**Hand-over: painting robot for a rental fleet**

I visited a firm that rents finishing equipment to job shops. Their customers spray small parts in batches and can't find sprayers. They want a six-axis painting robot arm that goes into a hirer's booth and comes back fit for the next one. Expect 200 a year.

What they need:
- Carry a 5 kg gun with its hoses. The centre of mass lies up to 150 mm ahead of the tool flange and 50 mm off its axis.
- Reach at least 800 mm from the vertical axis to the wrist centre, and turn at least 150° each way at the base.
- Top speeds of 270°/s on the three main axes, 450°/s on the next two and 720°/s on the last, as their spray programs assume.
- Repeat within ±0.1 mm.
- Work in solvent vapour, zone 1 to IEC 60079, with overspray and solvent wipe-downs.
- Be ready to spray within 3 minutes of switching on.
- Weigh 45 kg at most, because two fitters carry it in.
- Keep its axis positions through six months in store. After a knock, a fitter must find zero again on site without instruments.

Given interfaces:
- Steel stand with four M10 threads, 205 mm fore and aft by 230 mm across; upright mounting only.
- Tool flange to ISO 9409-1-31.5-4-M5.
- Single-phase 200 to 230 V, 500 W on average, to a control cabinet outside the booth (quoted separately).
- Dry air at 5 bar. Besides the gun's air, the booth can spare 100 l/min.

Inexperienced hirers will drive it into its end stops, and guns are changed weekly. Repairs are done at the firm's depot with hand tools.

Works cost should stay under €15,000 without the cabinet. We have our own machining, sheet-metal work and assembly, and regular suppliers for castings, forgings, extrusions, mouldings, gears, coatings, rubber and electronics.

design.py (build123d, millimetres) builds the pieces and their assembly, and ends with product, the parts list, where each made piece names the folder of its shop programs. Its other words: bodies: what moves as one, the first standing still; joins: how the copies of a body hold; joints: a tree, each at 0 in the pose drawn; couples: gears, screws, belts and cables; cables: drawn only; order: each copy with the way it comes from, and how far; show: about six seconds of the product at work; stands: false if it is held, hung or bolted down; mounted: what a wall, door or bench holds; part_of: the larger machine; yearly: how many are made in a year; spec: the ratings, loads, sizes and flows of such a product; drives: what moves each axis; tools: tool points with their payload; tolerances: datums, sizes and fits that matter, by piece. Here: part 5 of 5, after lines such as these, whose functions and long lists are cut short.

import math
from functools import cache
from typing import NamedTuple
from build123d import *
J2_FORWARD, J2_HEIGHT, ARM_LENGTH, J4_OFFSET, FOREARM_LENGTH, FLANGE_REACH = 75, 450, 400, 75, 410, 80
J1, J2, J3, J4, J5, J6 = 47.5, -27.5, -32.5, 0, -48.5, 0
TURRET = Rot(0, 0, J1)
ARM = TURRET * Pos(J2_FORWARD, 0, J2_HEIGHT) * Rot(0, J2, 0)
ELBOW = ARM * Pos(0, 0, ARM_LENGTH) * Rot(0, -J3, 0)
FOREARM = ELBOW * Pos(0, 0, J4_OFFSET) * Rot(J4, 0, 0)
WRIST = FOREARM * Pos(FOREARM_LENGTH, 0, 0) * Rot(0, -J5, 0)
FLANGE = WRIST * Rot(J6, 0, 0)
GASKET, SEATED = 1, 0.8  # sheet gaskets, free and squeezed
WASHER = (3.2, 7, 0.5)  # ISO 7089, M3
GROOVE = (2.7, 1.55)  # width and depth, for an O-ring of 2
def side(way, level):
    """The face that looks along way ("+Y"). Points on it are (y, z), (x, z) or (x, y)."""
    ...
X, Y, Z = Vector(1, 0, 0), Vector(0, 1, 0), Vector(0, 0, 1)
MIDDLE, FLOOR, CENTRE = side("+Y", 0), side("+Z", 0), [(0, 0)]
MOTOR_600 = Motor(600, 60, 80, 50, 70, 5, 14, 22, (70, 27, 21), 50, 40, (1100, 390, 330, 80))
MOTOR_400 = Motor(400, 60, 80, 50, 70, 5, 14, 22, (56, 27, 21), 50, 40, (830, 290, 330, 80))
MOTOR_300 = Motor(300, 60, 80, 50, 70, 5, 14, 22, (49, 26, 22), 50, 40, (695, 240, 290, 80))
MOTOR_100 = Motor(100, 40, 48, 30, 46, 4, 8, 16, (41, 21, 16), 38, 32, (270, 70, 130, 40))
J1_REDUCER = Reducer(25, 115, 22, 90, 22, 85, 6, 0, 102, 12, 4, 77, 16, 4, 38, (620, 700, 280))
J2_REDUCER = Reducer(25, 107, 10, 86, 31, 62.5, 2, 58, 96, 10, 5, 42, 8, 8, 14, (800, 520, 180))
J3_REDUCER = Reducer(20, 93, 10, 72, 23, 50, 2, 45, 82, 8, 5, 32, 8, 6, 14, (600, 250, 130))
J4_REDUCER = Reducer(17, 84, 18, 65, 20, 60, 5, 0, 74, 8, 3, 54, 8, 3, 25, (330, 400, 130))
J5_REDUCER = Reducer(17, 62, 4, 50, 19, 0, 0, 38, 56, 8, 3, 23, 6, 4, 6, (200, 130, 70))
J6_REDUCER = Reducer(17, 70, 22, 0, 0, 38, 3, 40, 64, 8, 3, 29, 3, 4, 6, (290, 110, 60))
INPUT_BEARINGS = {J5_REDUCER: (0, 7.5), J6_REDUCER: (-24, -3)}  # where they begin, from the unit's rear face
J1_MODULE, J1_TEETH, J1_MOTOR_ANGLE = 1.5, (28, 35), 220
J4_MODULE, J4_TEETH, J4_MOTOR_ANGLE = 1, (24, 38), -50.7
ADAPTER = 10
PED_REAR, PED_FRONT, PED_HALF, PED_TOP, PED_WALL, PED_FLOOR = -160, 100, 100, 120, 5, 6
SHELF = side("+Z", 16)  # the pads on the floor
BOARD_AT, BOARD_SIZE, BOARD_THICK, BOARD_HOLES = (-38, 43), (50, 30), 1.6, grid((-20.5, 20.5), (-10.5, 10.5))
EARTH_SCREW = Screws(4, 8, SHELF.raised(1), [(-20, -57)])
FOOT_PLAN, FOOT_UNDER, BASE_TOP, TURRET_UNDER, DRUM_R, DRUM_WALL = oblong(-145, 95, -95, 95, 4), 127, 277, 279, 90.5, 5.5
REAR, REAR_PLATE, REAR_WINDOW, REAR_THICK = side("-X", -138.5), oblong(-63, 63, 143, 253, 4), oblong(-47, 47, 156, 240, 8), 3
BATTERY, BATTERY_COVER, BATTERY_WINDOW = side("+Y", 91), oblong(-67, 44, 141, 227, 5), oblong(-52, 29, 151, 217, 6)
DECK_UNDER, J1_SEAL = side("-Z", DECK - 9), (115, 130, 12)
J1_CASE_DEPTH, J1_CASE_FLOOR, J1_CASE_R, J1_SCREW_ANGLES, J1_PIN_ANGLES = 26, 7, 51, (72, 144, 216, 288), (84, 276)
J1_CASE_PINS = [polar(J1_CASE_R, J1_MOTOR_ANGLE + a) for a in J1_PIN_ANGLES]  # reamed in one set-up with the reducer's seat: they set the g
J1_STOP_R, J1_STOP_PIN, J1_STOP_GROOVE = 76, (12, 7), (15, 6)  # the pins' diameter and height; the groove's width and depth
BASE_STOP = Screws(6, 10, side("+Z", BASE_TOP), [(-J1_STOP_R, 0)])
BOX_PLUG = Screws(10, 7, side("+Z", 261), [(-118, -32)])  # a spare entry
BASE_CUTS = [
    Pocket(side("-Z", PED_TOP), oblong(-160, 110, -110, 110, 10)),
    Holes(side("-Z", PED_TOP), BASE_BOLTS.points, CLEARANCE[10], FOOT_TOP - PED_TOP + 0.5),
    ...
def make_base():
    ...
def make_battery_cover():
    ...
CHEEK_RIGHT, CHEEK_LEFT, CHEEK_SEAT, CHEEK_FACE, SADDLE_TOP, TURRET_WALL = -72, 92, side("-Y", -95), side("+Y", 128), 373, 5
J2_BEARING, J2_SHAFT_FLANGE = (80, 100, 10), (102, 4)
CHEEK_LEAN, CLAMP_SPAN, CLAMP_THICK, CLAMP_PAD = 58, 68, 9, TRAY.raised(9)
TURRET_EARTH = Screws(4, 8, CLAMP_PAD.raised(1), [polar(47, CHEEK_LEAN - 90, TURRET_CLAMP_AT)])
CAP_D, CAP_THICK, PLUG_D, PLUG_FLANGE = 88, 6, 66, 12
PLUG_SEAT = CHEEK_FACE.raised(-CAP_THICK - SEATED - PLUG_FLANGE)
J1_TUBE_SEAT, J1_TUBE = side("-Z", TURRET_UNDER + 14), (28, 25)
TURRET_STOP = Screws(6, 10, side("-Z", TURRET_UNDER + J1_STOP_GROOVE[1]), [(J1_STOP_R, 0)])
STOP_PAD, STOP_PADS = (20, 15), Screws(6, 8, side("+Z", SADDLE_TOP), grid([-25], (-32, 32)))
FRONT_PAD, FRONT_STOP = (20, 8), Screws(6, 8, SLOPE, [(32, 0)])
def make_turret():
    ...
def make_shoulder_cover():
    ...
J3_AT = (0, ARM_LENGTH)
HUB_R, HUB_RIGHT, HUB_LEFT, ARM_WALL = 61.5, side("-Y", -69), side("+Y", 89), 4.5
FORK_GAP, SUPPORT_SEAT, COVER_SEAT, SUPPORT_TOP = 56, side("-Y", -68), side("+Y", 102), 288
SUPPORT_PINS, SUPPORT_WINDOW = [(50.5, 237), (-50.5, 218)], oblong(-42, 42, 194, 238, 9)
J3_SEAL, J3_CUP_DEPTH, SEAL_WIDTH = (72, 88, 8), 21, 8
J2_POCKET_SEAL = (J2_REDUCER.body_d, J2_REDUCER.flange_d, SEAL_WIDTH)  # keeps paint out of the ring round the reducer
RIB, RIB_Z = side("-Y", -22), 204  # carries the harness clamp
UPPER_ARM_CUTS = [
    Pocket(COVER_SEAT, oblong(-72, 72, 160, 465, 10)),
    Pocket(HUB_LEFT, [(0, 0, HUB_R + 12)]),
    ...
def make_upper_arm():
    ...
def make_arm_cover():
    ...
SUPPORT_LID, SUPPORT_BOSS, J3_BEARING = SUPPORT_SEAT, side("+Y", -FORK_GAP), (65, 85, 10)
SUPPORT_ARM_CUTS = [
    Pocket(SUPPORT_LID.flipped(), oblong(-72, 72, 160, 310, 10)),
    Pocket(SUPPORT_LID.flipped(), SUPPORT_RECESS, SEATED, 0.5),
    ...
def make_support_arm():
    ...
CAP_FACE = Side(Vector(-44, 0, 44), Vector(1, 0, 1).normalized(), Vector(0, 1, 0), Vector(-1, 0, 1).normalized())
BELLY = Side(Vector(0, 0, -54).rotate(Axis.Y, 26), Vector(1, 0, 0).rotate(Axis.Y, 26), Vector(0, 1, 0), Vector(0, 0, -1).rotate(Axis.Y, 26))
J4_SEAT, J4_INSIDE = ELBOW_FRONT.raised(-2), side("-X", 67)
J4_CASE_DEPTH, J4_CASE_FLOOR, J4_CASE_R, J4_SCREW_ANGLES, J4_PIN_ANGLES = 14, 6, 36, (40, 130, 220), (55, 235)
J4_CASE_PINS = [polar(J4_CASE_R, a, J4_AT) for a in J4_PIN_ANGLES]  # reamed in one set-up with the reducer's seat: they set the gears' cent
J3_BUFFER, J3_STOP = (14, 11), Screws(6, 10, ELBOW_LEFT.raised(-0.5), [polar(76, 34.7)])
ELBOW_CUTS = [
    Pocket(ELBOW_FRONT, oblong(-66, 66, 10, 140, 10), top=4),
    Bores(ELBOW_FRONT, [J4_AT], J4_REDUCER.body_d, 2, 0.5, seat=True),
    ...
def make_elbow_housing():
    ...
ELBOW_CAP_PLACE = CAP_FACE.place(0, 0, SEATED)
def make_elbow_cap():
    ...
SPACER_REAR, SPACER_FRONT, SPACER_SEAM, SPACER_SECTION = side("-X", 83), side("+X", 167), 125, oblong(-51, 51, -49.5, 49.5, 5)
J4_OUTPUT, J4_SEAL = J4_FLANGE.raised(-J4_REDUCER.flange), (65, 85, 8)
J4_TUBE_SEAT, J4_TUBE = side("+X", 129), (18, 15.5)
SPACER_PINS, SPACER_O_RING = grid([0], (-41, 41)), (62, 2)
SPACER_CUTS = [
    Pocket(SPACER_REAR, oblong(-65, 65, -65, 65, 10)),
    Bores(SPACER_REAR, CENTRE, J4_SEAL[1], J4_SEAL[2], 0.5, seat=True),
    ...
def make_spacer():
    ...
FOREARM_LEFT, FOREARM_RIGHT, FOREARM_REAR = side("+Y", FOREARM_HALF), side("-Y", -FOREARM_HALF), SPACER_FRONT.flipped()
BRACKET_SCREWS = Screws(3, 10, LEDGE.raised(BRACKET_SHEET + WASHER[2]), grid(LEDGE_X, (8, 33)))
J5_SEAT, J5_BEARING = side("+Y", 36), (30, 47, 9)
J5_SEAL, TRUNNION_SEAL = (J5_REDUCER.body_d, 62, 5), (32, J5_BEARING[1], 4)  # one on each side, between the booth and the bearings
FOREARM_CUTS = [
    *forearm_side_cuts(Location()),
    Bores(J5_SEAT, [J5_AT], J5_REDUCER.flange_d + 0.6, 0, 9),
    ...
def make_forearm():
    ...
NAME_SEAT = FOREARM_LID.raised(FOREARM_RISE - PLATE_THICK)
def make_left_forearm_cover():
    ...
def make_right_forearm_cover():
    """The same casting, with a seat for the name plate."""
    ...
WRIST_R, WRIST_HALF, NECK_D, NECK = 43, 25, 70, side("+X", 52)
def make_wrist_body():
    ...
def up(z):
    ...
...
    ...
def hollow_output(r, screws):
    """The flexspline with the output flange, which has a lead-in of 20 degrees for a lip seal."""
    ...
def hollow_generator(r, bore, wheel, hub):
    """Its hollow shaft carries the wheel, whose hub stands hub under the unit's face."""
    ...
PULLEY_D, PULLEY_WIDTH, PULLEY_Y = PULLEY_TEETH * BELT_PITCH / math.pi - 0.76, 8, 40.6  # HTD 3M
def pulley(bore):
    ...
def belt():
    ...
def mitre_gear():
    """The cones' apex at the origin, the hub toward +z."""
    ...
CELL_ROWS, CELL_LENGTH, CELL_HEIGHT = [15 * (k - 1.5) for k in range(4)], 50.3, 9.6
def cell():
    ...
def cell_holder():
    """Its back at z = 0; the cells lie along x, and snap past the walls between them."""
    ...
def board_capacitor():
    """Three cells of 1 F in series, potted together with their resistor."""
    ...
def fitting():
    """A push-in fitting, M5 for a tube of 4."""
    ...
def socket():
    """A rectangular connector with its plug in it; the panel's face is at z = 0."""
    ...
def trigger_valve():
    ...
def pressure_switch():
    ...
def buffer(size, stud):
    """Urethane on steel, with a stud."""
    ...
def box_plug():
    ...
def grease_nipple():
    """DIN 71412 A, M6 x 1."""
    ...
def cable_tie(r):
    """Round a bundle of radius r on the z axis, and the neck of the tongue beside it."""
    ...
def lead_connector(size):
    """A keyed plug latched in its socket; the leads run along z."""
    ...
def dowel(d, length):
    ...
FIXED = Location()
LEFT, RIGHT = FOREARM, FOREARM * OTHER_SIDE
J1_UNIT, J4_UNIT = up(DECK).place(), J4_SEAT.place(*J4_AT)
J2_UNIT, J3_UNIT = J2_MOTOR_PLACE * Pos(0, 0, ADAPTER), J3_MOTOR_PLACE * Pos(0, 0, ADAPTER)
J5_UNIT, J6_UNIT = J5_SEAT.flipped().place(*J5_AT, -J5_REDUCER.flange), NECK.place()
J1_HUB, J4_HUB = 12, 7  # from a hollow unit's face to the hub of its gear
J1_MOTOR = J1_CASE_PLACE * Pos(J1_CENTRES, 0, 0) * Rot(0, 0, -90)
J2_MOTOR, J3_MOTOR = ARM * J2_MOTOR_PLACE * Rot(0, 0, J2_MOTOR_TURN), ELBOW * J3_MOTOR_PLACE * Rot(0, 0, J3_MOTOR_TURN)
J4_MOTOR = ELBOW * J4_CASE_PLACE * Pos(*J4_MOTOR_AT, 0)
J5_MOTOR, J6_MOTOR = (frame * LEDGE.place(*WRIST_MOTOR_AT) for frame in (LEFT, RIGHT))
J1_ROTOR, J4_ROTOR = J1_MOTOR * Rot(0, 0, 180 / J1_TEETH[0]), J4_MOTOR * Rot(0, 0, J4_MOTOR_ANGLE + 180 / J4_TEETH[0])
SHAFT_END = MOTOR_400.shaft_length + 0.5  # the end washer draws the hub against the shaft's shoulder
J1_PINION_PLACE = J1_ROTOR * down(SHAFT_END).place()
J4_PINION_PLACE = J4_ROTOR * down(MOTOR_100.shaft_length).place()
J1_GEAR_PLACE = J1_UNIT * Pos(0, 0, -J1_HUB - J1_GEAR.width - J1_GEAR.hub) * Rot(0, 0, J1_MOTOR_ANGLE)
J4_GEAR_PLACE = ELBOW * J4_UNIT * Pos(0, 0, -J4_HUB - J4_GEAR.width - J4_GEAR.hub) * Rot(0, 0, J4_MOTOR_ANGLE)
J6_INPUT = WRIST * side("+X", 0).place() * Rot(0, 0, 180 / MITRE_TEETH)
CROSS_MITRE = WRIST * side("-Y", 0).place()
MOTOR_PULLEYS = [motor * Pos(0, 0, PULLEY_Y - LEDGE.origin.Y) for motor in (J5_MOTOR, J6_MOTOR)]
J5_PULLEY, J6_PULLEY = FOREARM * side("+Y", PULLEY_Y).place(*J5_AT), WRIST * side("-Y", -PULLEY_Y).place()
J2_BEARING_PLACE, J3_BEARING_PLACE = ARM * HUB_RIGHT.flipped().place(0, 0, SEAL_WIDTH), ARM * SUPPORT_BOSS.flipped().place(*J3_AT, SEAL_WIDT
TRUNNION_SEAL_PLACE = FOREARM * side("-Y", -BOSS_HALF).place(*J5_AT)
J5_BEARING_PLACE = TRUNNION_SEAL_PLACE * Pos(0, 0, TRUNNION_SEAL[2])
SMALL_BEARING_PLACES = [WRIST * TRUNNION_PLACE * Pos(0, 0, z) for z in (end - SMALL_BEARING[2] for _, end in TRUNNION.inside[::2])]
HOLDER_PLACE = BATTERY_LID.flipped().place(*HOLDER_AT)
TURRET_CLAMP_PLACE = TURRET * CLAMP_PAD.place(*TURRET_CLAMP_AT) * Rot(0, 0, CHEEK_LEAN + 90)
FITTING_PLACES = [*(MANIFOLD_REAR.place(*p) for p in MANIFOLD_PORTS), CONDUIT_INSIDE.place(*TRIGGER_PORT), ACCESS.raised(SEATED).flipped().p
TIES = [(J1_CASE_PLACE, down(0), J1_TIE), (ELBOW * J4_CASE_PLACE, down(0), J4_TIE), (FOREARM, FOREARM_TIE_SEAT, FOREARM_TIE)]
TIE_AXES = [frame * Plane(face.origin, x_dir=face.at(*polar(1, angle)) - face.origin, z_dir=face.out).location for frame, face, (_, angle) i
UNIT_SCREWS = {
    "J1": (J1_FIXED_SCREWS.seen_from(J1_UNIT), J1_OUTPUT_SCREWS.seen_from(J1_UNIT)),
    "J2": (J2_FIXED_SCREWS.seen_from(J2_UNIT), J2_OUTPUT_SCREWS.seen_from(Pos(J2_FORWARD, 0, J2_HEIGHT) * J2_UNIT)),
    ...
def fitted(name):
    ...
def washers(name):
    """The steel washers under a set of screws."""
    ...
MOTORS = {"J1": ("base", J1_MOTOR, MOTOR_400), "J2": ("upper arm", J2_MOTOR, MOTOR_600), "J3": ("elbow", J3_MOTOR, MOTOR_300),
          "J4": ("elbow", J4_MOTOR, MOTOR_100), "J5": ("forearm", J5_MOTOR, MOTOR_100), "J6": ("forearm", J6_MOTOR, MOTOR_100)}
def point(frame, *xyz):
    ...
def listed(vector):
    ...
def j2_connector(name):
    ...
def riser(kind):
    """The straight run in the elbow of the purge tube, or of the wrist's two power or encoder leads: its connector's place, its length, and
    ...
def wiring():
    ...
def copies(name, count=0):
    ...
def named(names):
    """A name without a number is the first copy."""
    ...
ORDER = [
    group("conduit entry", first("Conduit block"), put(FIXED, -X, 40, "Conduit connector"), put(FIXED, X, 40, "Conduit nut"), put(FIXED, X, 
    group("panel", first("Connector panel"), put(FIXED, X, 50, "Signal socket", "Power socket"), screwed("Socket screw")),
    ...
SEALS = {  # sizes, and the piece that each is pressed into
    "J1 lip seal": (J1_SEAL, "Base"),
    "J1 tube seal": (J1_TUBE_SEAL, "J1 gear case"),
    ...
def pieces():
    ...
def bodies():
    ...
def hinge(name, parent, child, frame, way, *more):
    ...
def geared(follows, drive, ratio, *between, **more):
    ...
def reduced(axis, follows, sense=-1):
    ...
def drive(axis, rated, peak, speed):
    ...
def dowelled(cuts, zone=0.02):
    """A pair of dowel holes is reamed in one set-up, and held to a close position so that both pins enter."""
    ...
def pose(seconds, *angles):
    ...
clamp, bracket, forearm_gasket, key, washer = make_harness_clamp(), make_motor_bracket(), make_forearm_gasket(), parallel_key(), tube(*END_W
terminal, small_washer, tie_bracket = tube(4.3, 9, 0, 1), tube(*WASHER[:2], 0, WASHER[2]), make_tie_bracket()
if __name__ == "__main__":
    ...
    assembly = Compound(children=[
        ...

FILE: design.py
        PANEL_PLACE * make_connector_panel(),  # Connector panel-1
        *fitted("Panel screw"),  # Panel screw
        PANEL_PLACE * side("+X", 0).place(*SOCKET_SPOTS[0]) * socket(),  # Signal socket-1
        PANEL_PLACE * side("+X", 0).place(*SOCKET_SPOTS[1]) * socket(),  # Power socket-1
        *fitted("Socket screw"),  # Socket screw
        SHELF.place(*EARTH_SCREW.points[0]) * terminal,  # Earth terminal-1
        *fitted("Earth screw"),  # Earth screw
        FIXED * make_manifold(),  # Manifold-1
        *fitted("Manifold screw"),  # Manifold screw
        *fitted("Gallery plug"),  # Gallery plug
        FIXED * trigger_valve(),  # Trigger valve-1
        *fitted("Valve screw"),  # Valve screw
        FIXED * pressure_switch(),  # Pressure switch-1
        *fitted("Switch screw"),  # Switch screw
        *[place * fitting() for place in FITTING_PLACES],  # Air fitting
        SHELF.place(*BOARD_AT) * make_battery_board(),  # Battery board-1
        SHELF.raised(BOARD_THICK).place(*BOARD_AT) * board_capacitor(),  # Board capacitor-1
        *fitted("Board screw"),  # Board screw
        # base and J1
        up((PED_TOP + FOOT_UNDER - FOAM) / 2).place() * make_base_seal(),  # Base seal-1
        FIXED * make_base(),  # Base-1
        *fitted("Base bolt"),  # Base bolt
        squeezed(REAR) * make_rear_gasket(),  # Rear gasket-1
        REAR.place(0, 0, SEATED) * make_rear_plate(),  # Rear plate-1
        *fitted("Rear plate screw"),  # Rear plate screw
        squeezed(BATTERY) * make_battery_gasket(),  # Battery gasket-1
        FIXED * make_battery_cover(),  # Battery cover-1
        *fitted("Battery cover screw"),  # Battery cover screw
        HOLDER_PLACE * cell_holder(),  # Cell holder-1
        *fitted("Holder screw"),  # Holder screw
        *[HOLDER_PLACE * side("+-"[k % 2] + "X", (k % 2 - 0.5) * CELL_LENGTH).place(y, CELL_HEIGHT) * cell() for k, y in enumerate(CELL_ROWS)],  # Cell
        BOX_PLUG.places()[0] * box_plug(),  # Base plug-1
        *[place * buffer(J1_STOP_PIN, BASE_STOP) for place in BASE_STOP.places() + TURRET_STOP.places(TURRET)],  # J1 stop pin
        down(BASE_TOP - 0.5).place() * lip_seal(J1_SEAL),  # J1 lip seal-1
        J1_UNIT * hollow_housing(J1_REDUCER, UNIT_SCREWS["J1"][0]),  # J1 circular spline-1
        TURRET * J1_UNIT * hollow_output(J1_REDUCER, UNIT_SCREWS["J1"][1]),  # J1 flexspline-1
        J1_UNIT * Rot(0, 0, J1_MOTOR_ANGLE) * hollow_generator(J1_REDUCER, J1_TUBE[0] + 2, J1_GEAR, J1_HUB),  # J1 wave generator-1
        *fitted("J1 reducer screw"),  # J1 reducer screw
        *fitted("J1 output screw"),  # J1 output screw
        J1_GEAR_PLACE * make_j1_gear(),  # J1 gear-1
        *fitted("J1 gear screw"),  # J1 gear screw
        J1_CASE_PLACE * make_j1_gear_case(),  # J1 gear case-1
        *[DECK_UNDER.place(*p, -9) * dowel(5, 16) for p in J1_CASE_PINS],  # J1 case dowel
        J1_CASE_PLACE * Pos(0, 0, J1_CASE_FLOOR - J1_TUBE_SEAL[2]) * lip_seal(J1_TUBE_SEAL),  # J1 tube seal-1

        *[place * grease_nipple() for place in J1_NIPPLE.places(J1_CASE_PLACE) + J4_NIPPLE.places(ELBOW * J4_CASE_PLACE)],  # Grease nipple
        *fitted("J1 drain plug"),  # J1 drain plug
        *[place * wheel_key(wheel) * parallel_key(LOW_KEY) for place, wheel in ((J1_GEAR_PLACE, J1_GEAR), (J4_GEAR_PLACE, J4_GEAR))],  # Wheel key
        *fitted("J1 case screw"),  # J1 case screw
        J1_MOTOR * stator(MOTOR_400),  # J1 motor stator-1
        J1_ROTOR * rotor(MOTOR_400),  # J1 motor rotor-1
        J1_MOTOR * brake(MOTOR_400),  # J1 motor brake-1
        J1_MOTOR * encoder(MOTOR_400),  # J1 motor encoder-1
        *fitted("J1 motor screw"),  # J1 motor screw
        J1_PINION_PLACE * make_j1_pinion(),  # J1 pinion-1
        *[shaft * MOTOR_KEY * key for shaft in (J1_ROTOR, J2_MOTOR, J3_MOTOR)],  # Key
        *[shaft * Pos(0, 0, SHAFT_END) * washer for shaft in (J1_ROTOR, J2_MOTOR, J3_MOTOR)],  # End washer
        *fitted("J1 shaft screw"),  # J1 shaft screw
        # turret and J2
        TURRET * make_turret(),  # Turret-1
        TURRET * J1_TUBE_PLACE * make_j1_guide_tube(),  # J1 guide tube-1
        *fitted("J1 tube screw"),  # J1 tube screw
        *[place * buffer(STOP_PAD, STOP_PADS) for place in STOP_PADS.places(TURRET)],  # Stop pad
        FRONT_STOP.places(TURRET)[0] * buffer(FRONT_PAD, FRONT_STOP),  # Front stop pad-1
        TURRET * squeezed(CHEEK_SEAT) * make_shoulder_gasket(),  # Shoulder gasket-1
        TURRET * make_shoulder_cover(),  # Shoulder cover-1
        *fitted("Shoulder cover screw"),  # Shoulder cover screw
        TURRET * J2_SHAFT_PLACE * make_j2_hollow_shaft(),  # J2 hollow shaft-1
        *fitted("J2 hollow shaft screw"),  # J2 hollow shaft screw
        TURRET_CLAMP_PLACE * clamp,  # Harness clamp-1
        *fitted("Turret clamp screw"),  # Turret clamp screw
        TURRET * CLAMP_PAD.place(*TURRET_EARTH.points[0]) * terminal,  # Earth terminal-2
        *fitted("Turret earth screw"),  # Turret earth screw
        TURRET * PLUG_PLACE * make_j2_output_hub(),  # J2 output hub-1
        *fitted("J2 output screw"),  # J2 output screw
        *fitted("J2 hub screw"),  # J2 hub screw
        TURRET * squeezed(PLUG_SEAT.raised(PLUG_FLANGE)) * make_shoulder_cap_gasket(),  # Shoulder cap gasket-1
        TURRET * CAP_PLACE * make_shoulder_cap(),  # Shoulder cap-1
        *fitted("Shoulder cap screw"),  # Shoulder cap screw
        ARM * J2_UNIT * cup_housing(J2_REDUCER, UNIT_SCREWS["J2"][0]),  # J2 circular spline-1
        ARM * Rot(0, -J2, 0) * J2_UNIT * cup_output(J2_REDUCER, UNIT_SCREWS["J2"][1]),  # J2 flexspline-1
        J2_MOTOR * Pos(0, 0, ADAPTER) * cup_generator(J2_REDUCER),  # J2 wave generator-1
        *fitted("J2 reducer screw"),  # J2 reducer screw
        ARM * J2_MOTOR_PLACE * make_j2_motor_adapter(),  # J2 motor adapter-1
        ARM * J2_UNIT * Pos(0, 0, -GROOVE[1] / 2) * o_ring(J2_O_RING),  # J2 O-ring-1
        J2_MOTOR * stator(MOTOR_600),  # J2 motor stator-1
        J2_MOTOR * rotor(MOTOR_600),  # J2 motor rotor-1
        J2_MOTOR * brake(MOTOR_600),  # J2 motor brake-1
        J2_MOTOR * encoder(MOTOR_600),  # J2 motor encoder-1
        *fitted("J2 encoder screw"),  # J2 encoder screw
        *fitted("J2 motor screw"),  # J2 motor screw
        *fitted("J2 shaft screw"),  # J2 shaft screw
        J2_BEARING_PLACE * bearing_ring(J2_BEARING, True),  # J2 bearing inner ring-1
        J2_BEARING_PLACE * bearing_ring(J2_BEARING, False),  # J2 bearing outer ring-1
        ARM * HUB_RIGHT.flipped().place() * lip_seal((*J2_BEARING[:2], SEAL_WIDTH)),  # J2 lip seal-1
        ARM * HUB_LEFT.flipped().place(0, 0, 0.5) * lip_seal(J2_POCKET_SEAL),  # J2 pocket seal-1
        # upper arm and J3
        ARM * make_upper_arm(),  # Upper arm-1
        ARM * RIB.place(0, RIB_Z) * Rot(0, 0, 180) * clamp,  # Harness clamp-2
        *fitted("Arm clamp screw"),  # Arm clamp screw
        ARM * squeezed(COVER_SEAT) * make_arm_gasket(),  # Arm gasket-1
        ARM * make_arm_cover(),  # Arm cover-1
        *fitted("Arm cover screw"),  # Arm cover screw
        ARM * squeezed(SUPPORT_SEAT) * make_support_gasket(),  # Support gasket-1
        *[ARM * SUPPORT_SEAT.place(*p, -8) * dowel(5, 16) for p in SUPPORT_PINS],  # Support dowel
        ARM * make_support_arm(),  # Support arm-1
        *fitted("Support arm screw"),  # Support arm screw
        J3_BEARING_PLACE * bearing_ring(J3_BEARING, True),  # J3 bearing inner ring-1
        J3_BEARING_PLACE * bearing_ring(J3_BEARING, False),  # J3 bearing outer ring-1
        ARM * SUPPORT_BOSS.flipped().place(*J3_AT) * lip_seal((*J3_BEARING[:2], SEAL_WIDTH)),  # J3 shaft lip seal-1
        ARM * side("+Y", FORK_GAP + J3_CUP_DEPTH + 0.5).place(*J3_AT) * lip_seal(J3_SEAL),  # J3 lip seal-1
        ELBOW * J3_UNIT * cup_housing(J3_REDUCER, UNIT_SCREWS["J3"][0]),  # J3 circular spline-1
        ELBOW * Rot(0, J3, 0) * J3_UNIT * cup_output(J3_REDUCER, UNIT_SCREWS["J3"][1]),  # J3 flexspline-1
        J3_MOTOR * Pos(0, 0, ADAPTER) * cup_generator(J3_REDUCER),  # J3 wave generator-1
        *fitted("J3 reducer screw"),  # J3 reducer screw
        *fitted("J3 output screw"),  # J3 output screw
        ELBOW * J3_MOTOR_PLACE * make_j3_motor_adapter(),  # J3 motor adapter-1
        ELBOW * J3_UNIT * Pos(0, 0, -GROOVE[1] / 2) * o_ring(J3_O_RING),  # J3 O-ring-1
        J3_MOTOR * stator(MOTOR_300),  # J3 motor stator-1
        J3_MOTOR * rotor(MOTOR_300),  # J3 motor rotor-1
        J3_MOTOR * brake(MOTOR_300),  # J3 motor brake-1
        J3_MOTOR * encoder(MOTOR_300),  # J3 motor encoder-1
        *fitted("J3 motor screw"),  # J3 motor screw
        *fitted("J3 shaft screw"),  # J3 shaft screw
        # elbow and J4
        ELBOW * make_elbow_housing(),  # Elbow housing-1
        J3_STOP.places(ELBOW)[0] * buffer(J3_BUFFER, J3_STOP),  # J3 buffer-1
        ELBOW * J3_SHAFT_PLACE * make_j3_hollow_shaft(),  # J3 hollow shaft-1
        *fitted("J3 hollow shaft screw"),  # J3 hollow shaft screw
        ELBOW * squeezed(CAP_FACE) * make_elbow_cap_gasket(),  # Elbow cap gasket-1
        ELBOW * ELBOW_CAP_PLACE * make_elbow_cap(),  # Elbow cap-1
        *fitted("Elbow cap screw"),  # Elbow cap screw
        ELBOW * squeezed(BELLY) * make_elbow_plate_gasket(),  # Elbow plate gasket-1
        ELBOW * BELLY.place(0, 0, SEATED) * make_elbow_plate(),  # Elbow plate-1
        *fitted("Elbow plate screw"),  # Elbow plate screw
        ELBOW * J4_UNIT * hollow_housing(J4_REDUCER, UNIT_SCREWS["J4"][0]),  # J4 circular spline-1
        FOREARM * J4_SEAT.place() * hollow_output(J4_REDUCER, UNIT_SCREWS["J4"][1]),  # J4 flexspline-1
        ELBOW * J4_UNIT * Rot(0, 0, J4_MOTOR_ANGLE) * hollow_generator(J4_REDUCER, J4_TUBE[0] + 1.5, J4_GEAR, J4_HUB),  # J4 wave generator-1
        *fitted("J4 reducer screw"),  # J4 reducer screw
        *fitted("J4 output screw"),  # J4 output screw
        J4_GEAR_PLACE * make_j4_gear(),  # J4 gear-1
        *fitted("J4 gear screw"),  # J4 gear screw
        ELBOW * J4_CASE_PLACE * make_j4_gear_case(),  # J4 gear case-1
        *[ELBOW * J4_INSIDE.place(*p, -10) * dowel(4, 16) for p in J4_CASE_PINS],  # J4 case dowel
        ELBOW * J4_CASE_PLACE * Pos(0, 0, J4_CASE_FLOOR - J4_TUBE_SEAL[2]) * lip_seal(J4_TUBE_SEAL),  # J4 tube seal-1
        *fitted("J4 drain plug"),  # J4 drain plug
        *fitted("J4 case screw"),  # J4 case screw
        J4_MOTOR * stator(MOTOR_100),  # J4 motor stator-1
        J4_ROTOR * rotor(MOTOR_100),  # J4 motor rotor-1
        J4_MOTOR * brake(MOTOR_100),  # J4 motor brake-1
        J4_MOTOR * encoder(MOTOR_100),  # J4 motor encoder-1
        *fitted("J4 motor screw"),  # J4 motor screw
        J4_PINION_PLACE * make_j4_pinion(),  # J4 pinion-1
        *fitted("J4 pinion screw"),  # J4 pinion screw
        # forearm
        FOREARM * make_spacer(),  # Spacer-1
        FOREARM * SPACER_REAR.flipped().place() * lip_seal(J4_SEAL),  # J4 lip seal-1
        FOREARM * J4_TUBE_PLACE * make_j4_guide_tube(),  # J4 guide tube-1
        *fitted("J4 tube screw"),  # J4 tube screw
        FOREARM * SPACER_FRONT.place(0, 0, -GROOVE[1] / 2) * o_ring(SPACER_O_RING),  # Spacer O-ring-1
        *[FOREARM * SPACER_FRONT.place(*p, -6) * dowel(4, 12) for p in SPACER_PINS],  # Spacer dowel
        *fitted("Spacer screw"),  # Spacer screw
        FOREARM * make_forearm(),  # Forearm-1
        *fitted("Air port plug"),  # Air port plug
        *[frame * squeezed(FOREARM_LEFT) * forearm_gasket for frame in (LEFT, RIGHT)],  # Forearm gasket
        LEFT * make_left_forearm_cover(),  # Left forearm cover-1
        RIGHT * make_right_forearm_cover(),  # Right forearm cover-1
        *fitted("Left cover screw"),  # Left cover screw
        *fitted("Right cover screw"),  # Right cover screw
        RIGHT * NAME_SEAT.place() * make_name_plate(),  # Name plate-1
        *fitted("Name plate screw"),  # Name plate screw
        *[frame * BRACKET_PLACE * bracket for frame in (LEFT, RIGHT)],  # Motor bracket
        *[place * Pos(0, 0, -WASHER[2]) * small_washer for frame in (LEFT, RIGHT) for place in BRACKET_SCREWS.places(frame)],  # Bracket washer
        *fitted("J5 bracket screw"),  # J5 bracket screw
        *fitted("J6 bracket screw"),  # J6 bracket screw
        *fitted("J5 tension screw"),  # J5 tension screw
        *fitted("J6 tension screw"),  # J6 tension screw
        J5_MOTOR * stator(MOTOR_100),  # J5 motor stator-1
        J5_MOTOR * rotor(MOTOR_100),  # J5 motor rotor-1
        J5_MOTOR * brake(MOTOR_100),  # J5 motor brake-1
        J5_MOTOR * encoder(MOTOR_100),  # J5 motor encoder-1
        *fitted("J5 motor screw"),  # J5 motor screw
        J6_MOTOR * stator(MOTOR_100),  # J6 motor stator-1
        J6_MOTOR * rotor(MOTOR_100),  # J6 motor rotor-1
        J6_MOTOR * brake(MOTOR_100),  # J6 motor brake-1
        J6_MOTOR * encoder(MOTOR_100),  # J6 motor encoder-1
        *fitted("J6 motor screw"),  # J6 motor screw
        *[place * pulley(MOTOR_100.shaft) for place in MOTOR_PULLEYS],  # Motor pulley
        *[place * pulley(J5_REDUCER.shaft) for place in (J5_PULLEY, J6_PULLEY)],  # Wrist pulley
        *fitted("J5 motor pulley screw"),  # J5 motor pulley screw
        *fitted("J6 motor pulley screw"),  # J6 motor pulley screw
        *fitted("J5 pulley screw"),  # J5 pulley screw
        *fitted("J6 pulley screw"),  # J6 pulley screw
        *[frame * MIDDLE.place(0, 0, PULLEY_Y + 1) * belt() for frame in (LEFT, RIGHT)],  # Toothed belt
        # wrist
        FOREARM * J5_UNIT * cup_housing(J5_REDUCER, UNIT_SCREWS["J5"][0]),  # J5 circular spline-1
        WRIST * Pos(-FOREARM_LENGTH, 0, 0) * J5_UNIT * cup_output(J5_REDUCER, UNIT_SCREWS["J5"][1]),  # J5 flexspline-1
        FOREARM * J5_UNIT * cup_generator(J5_REDUCER),  # J5 wave generator-1
        *[FOREARM * J5_UNIT * Pos(0, 0, z) * bearing_ring(SMALL_BEARING, True) for z in INPUT_BEARINGS[J5_REDUCER]],  # J5 input bearing inner ring
        *[FOREARM * J5_UNIT * Pos(0, 0, z) * bearing_ring(SMALL_BEARING, False) for z in INPUT_BEARINGS[J5_REDUCER]],  # J5 input bearing outer ring
        WRIST * side("-Y", WRIST_HALF - 0.5).place() * lip_seal(J5_SEAL),  # J5 lip seal-1
        TRUNNION_SEAL_PLACE * lip_seal(TRUNNION_SEAL),  # Trunnion lip seal-1
        *fitted("J5 reducer screw"),  # J5 reducer screw
        *fitted("J5 output screw"),  # J5 output screw
        J5_BEARING_PLACE * bearing_ring(J5_BEARING, True),  # J5 bearing inner ring-1
        J5_BEARING_PLACE * bearing_ring(J5_BEARING, False),  # J5 bearing outer ring-1
        WRIST * make_wrist_body(),  # Wrist body-1
        WRIST * TRUNNION_PLACE * make_wrist_trunnion(),  # Wrist trunnion-1
        *fitted("Trunnion screw"),  # Trunnion screw
        *[place * bearing_ring(SMALL_BEARING, True) for place in SMALL_BEARING_PLACES],  # Cross shaft bearing inner ring
        *[place * bearing_ring(SMALL_BEARING, False) for place in SMALL_BEARING_PLACES],  # Cross shaft bearing outer ring
        WRIST * CROSS_SHAFT_PLACE * make_j6_cross_shaft(),  # J6 cross shaft-1
        *[place * mitre_gear() for place in (CROSS_MITRE, J6_INPUT)],  # Mitre gear
        *fitted("Cross mitre screw"),  # Cross mitre screw
        *fitted("Input mitre screw"),  # Input mitre screw
        WRIST * J6_UNIT * cup_housing(J6_REDUCER, UNIT_SCREWS["J6"][0]),  # J6 circular spline-1
        FLANGE * J6_UNIT * cup_output(J6_REDUCER, UNIT_SCREWS["J6"][1]),  # J6 flexspline-1
        J6_INPUT * Pos(0, 0, NECK.origin.X) * cup_generator(J6_REDUCER),  # J6 wave generator-1
        *[WRIST * J6_UNIT * Pos(0, 0, z) * bearing_ring(SMALL_BEARING, True) for z in INPUT_BEARINGS[J6_REDUCER]],  # J6 input bearing inner ring
        *[WRIST * J6_UNIT * Pos(0, 0, z) * bearing_ring(SMALL_BEARING, False) for z in INPUT_BEARINGS[J6_REDUCER]],  # J6 input bearing outer ring
        *fitted("J6 reducer screw"),  # J6 reducer screw
        FLANGE * TOOL_PLACE * make_tool_flange(),  # Tool flange-1
        *fitted("Tool flange screw"),  # Tool flange screw
        # what holds and joins the harness
        *[axis * Pos(r + TIE_SHEET, 0, 0) * tie_bracket for axis, (*_, (r, _)) in zip(TIE_AXES, TIES)],  # Tie bracket
        *fitted("J1 tie screw"),  # J1 tie screw
        *fitted("J4 tie screw"),  # J4 tie screw
        *fitted("Forearm tie screw"),  # Forearm tie screw
        TIE_AXES[0] * Pos(0, 0, TIE_AT) * cable_tie(J1_TIE[0]),  # Large cable tie-1
        *[axis * Pos(0, 0, TIE_AT) * cable_tie(J4_TIE[0]) for axis in TIE_AXES[1:]],  # Small cable tie
        j2_connector("J2 power") * lead_connector(J2_CONNECTOR),  # J2 lead connector-1
        j2_connector("J2 encoder") * lead_connector(J2_CONNECTOR),  # J2 encoder connector-1
        ELBOW * riser("power")[0] * lead_connector(WRIST_CONNECTOR),  # Wrist lead connector-1
        ELBOW * riser("encoder")[0] * lead_connector(WRIST_CONNECTOR),  # Wrist encoder connector-1
        # steel under the drive screws
        *washers("J1 reducer screw"),  # J1 reducer washer
        *washers("J1 case screw"),  # J1 case washer
        *washers("J2 output screw"),  # J2 output washer
        *washers("J2 hub screw"),  # J2 hub washer
        *washers("J3 output screw"),  # J3 output washer
        *washers("J4 reducer screw"),  # J4 reducer washer
        *washers("J5 output screw"),  # J5 output washer
        *washers("Spacer screw"),  # Spacer washer
    ])

product = {
    "name": "Paint Mate 200iA/5L painting robot",
    "yearly": 200,
    "pieces": pieces(),
    "bodies": bodies(),
    "joins": [
        *([*named(pair), "glue"] for pair in (("Rating plate", "Pedestal"), ("Approval plate", "Pedestal"), ("Warning plate", "Pedestal"), ("Board capacitor", "Battery board"))),
        *([copy, "Cell holder-1", "snap"] for copy in copies("Cell", 4)),
        *([*named(pair), "press"] for pair in (
            *((seal, housing) for seal, (_, housing) in SEALS.items()), ("J1 gear", "J1 wave generator"), ("J4 gear", "J4 wave generator"),
            # One ring of each bearing is pressed; the other slides on its seat.
            ("J2 bearing outer ring", "Upper arm"), ("J3 bearing outer ring", "Support arm"), ("J5 bearing inner ring", "Wrist trunnion"),
            *((copy, "Wrist trunnion") for copy in copies("Cross shaft bearing outer ring", 2)),
            # Dowels m6 in holes H7, drawn at their nominal size
            *((copy, "Upper arm") for copy in copies("Support dowel", 2)), *((copy, "Spacer") for copy in copies("Spacer dowel", 2)),
            *((copy, "Base") for copy in copies("J1 case dowel", 2)), *((copy, "Elbow housing") for copy in copies("J4 case dowel", 2)),
        )),
        *([tie, bracket, "tie"] for tie, bracket in zip(named(["Large cable tie", *copies("Small cable tie", 2)]), copies("Tie bracket", 3))),
    ],
    "tolerances": {
        "Base": dowelled(BASE_CUTS), "J1 gear case": dowelled(J1_CASE_CUTS),
        "Upper arm": dowelled(UPPER_ARM_CUTS), "Support arm": dowelled(SUPPORT_ARM_CUTS),
        "Elbow housing": dowelled(ELBOW_CUTS), "J4 gear case": dowelled(J4_CASE_CUTS),
        "Spacer": dowelled(SPACER_CUTS), "Forearm": dowelled(FOREARM_CUTS),
    },
    "joints": [
        hinge("J1", "base", "turret", J1_UNIT, Z, -170 - J1, 170 - J1),
        hinge("J2", "turret", "upper arm", ARM, Y, -90 - J2, 140 - J2),
        hinge("J3", "upper arm", "elbow", ELBOW, -Y, -72 - J3, 183 - J3),
        hinge("J4", "elbow", "forearm", ELBOW * J4_UNIT, Z, -190 - J4, 190 - J4),
        hinge("J5", "forearm", "wrist", WRIST, -Y, -120 - J5, 120 - J5),
        hinge("J6", "wrist", "flange", WRIST * J6_UNIT, Z, -360 - J6, 360 - J6),
        hinge("J1 input", "base", "J1 input", J1_UNIT, Z),
        hinge("J4 input", "elbow", "J4 input", ELBOW * J4_UNIT, Z),
        hinge("J5 input", "forearm", "J5 input", FOREARM * J5_UNIT, Z),
        hinge("J6 input", "wrist", "J6 input", WRIST * J6_UNIT, Z),
        hinge("J6 cross shaft", "wrist", "J6 cross shaft", WRIST * TRUNNION_PLACE, Z),
        *(hinge(f"{axis} rotor", link, f"{axis} rotor", place, Z) for axis, (link, place, _) in MOTORS.items()),
    ],
    "couples": [
        reduced("J1", "J1 input"),
        geared("J1 rotor", "J1 input", -J1_TEETH[1] / J1_TEETH[0], "J1 pinion", "J1 gear"),
        reduced("J2", "J2 rotor", 1),
        reduced("J3", "J3 rotor"),
        reduced("J4", "J4 input"),
        geared("J4 rotor", "J4 input", -J4_TEETH[1] / J4_TEETH[0], "J4 pinion", "J4 gear"),
        reduced("J5", "J5 input"),
        geared("J5 rotor", "J5 input", -1, "Motor pulley-1", "Wrist pulley-1", belt="Toothed belt-1"),
        reduced("J6", "J6 input"),
        geared("J6 cross shaft", "J6 input", -1, "Mitre gear-1", "Mitre gear-2"),
        geared("J6 rotor", "J6 cross shaft", 1, "Motor pulley-2", "Wrist pulley-2", belt="Toothed belt-2"),
    ],
    # Rated: the motor's 1.91, 1.27, 0.95 or 0.32 N m, times the ratio, times an efficiency of 0.5 to 0.7. J2 and J3 (160 and 66 by that sum)
    # are held to their reducers' limit for average torque, and all peaks to the reducers' limit for repeated peaks.
    "drives": [drive("J1", 82, 178, 270), drive("J2", 140, 217, 270), drive("J3", 64, 107, 270), drive("J4", 17, 44, 450), drive("J5", 14, 29, 450), drive("J6", 8, 23, 720) | {"with": "J5"}],
    "tools": [{"on": "Tool flange-1", "at": listed(point(FLANGE, FLANGE_REACH, 0, 0)), "payload_kg": 5}],

    # The cabinet, which is left out, takes 200 to 230 V single-phase, 0.5 kW on average and 1.2 kVA at peak. Its conduit ends at the
    # conduit connector, from which two trunk cables run to the power socket and the signal socket in the pedestal.
    # - Motor rail, 200 V three-phase from one amplifier for each axis: J1 2.7 A rated and 8.1 A peak, J2 4 and 7.8 A, J3 2.1 and 4.9 A, J4 to J6
    #   0.9 and 2.8 A. One orange cable from the power socket to each motor, with U, V, W, earth and the brake's pair. The cores are fine-stranded,
    #   in thin-wall ETFE for 600 V, under 0.6 of PUR: J1 and J2 4 x 0.5 mm2 (1.35 each) and 2 x 0.2 mm2 (0.95), laid up 4.1, 5.5 over all;
    #   J3 4 x 0.34 mm2 (1.15) and the same pair, 3.6 and 5; J4 to J6 6 x 0.2 mm2, 2.9 and 4.5. They fill 40% of J1's tube and 42% of J4's.
    # - Brake rail, 24 V 2 A from the cabinet's brake output: six brakes of 0.3 A, on when the power is off. The trigger valve, 24 V 0.04 A,
    #   hangs on a cabinet output by a grey two-core cable from the power socket.
    # - Encoder rail, 5 V 1 A from the servo card: one black cable from the signal socket to each encoder, with supply, serial pair and back-up:
    #   three pairs of 0.08 mm2 (0.65 each), laid up 2.5, 4 over screen and sheath.
    # - J2's two cables have in-line connectors under the shoulder cover, and those of J5 and J6 under the elbow cap. Those of the encoders
    #   are of a signal series that no power plug enters, and have a pole for each screen. The harness is held on both sides of each joint
    #   that it crosses: tied in the base, clamped in turret and upper arm, tied in elbow and forearm.
    # - Back-up rail, 6 V 0.3 mA from four AA cells, limited to 65 mA inside their holder, as it stays live without the purge: red and black
    #   leads to the battery board, whose potted capacitor has the same limit, and from there to the signal socket.
    # - Pressure switch and flow switch, 24 V 10 mA each through barriers: two grey cores each from the signal socket to the purge inputs.
    # - The stop buttons of cabinet and pendant, and loss of pressure, open both contactors of the motor rail and drop the brakes.
    # - Green wires earth the pedestal and the turret; the other links are earthed through their motors. The cabinet fuses each rail.
    # - Blue tubes: purge air to the manifold and on to the forearm, pilot air to the valve and on to the gun's port, and booth pressure.
    #   The purge, 80 l/min for 1.8 minutes, comes back through the links and leaves by the flow switch and the poppet under the dome.
    "cables": wiring(),
    "order": ORDER,
    "show": [
        pose(1.2, -35, 25, -20, -50, 45, 60),
        pose(1.3, 35, 25, -20, 50, 45, -60),
        pose(0.5, 35, 40, -45, 38, 70, -30),
        pose(1.3, -35, 40, -45, -38, 70, 30),
        pose(1, -100, -10, 25, -150, -60, 200),
        pose(1.2, J1, J2, J3, J4, J5, J6),
    ],
    "stands": False,
    "mounted": ["Pedestal-1"],
    "part_of": "spray booth",  # it is sold by itself, and bolted to a stand in the buyer's booth
    "spec": {
        "grams": 37000,
        "volts": 230,  # the cabinet's mains; the arm gets 200, 24 and 5 V from it
        "watts": 500,
        "flows": [{"of": "air", "bar": 5, "in": listed(MANIFOLD_REAR.at(*PURGE_IN, -2)), "out": listed(MANIFOLD_REAR.at(*PURGE_OUT, -2)), "bore": 2}],
    },
}
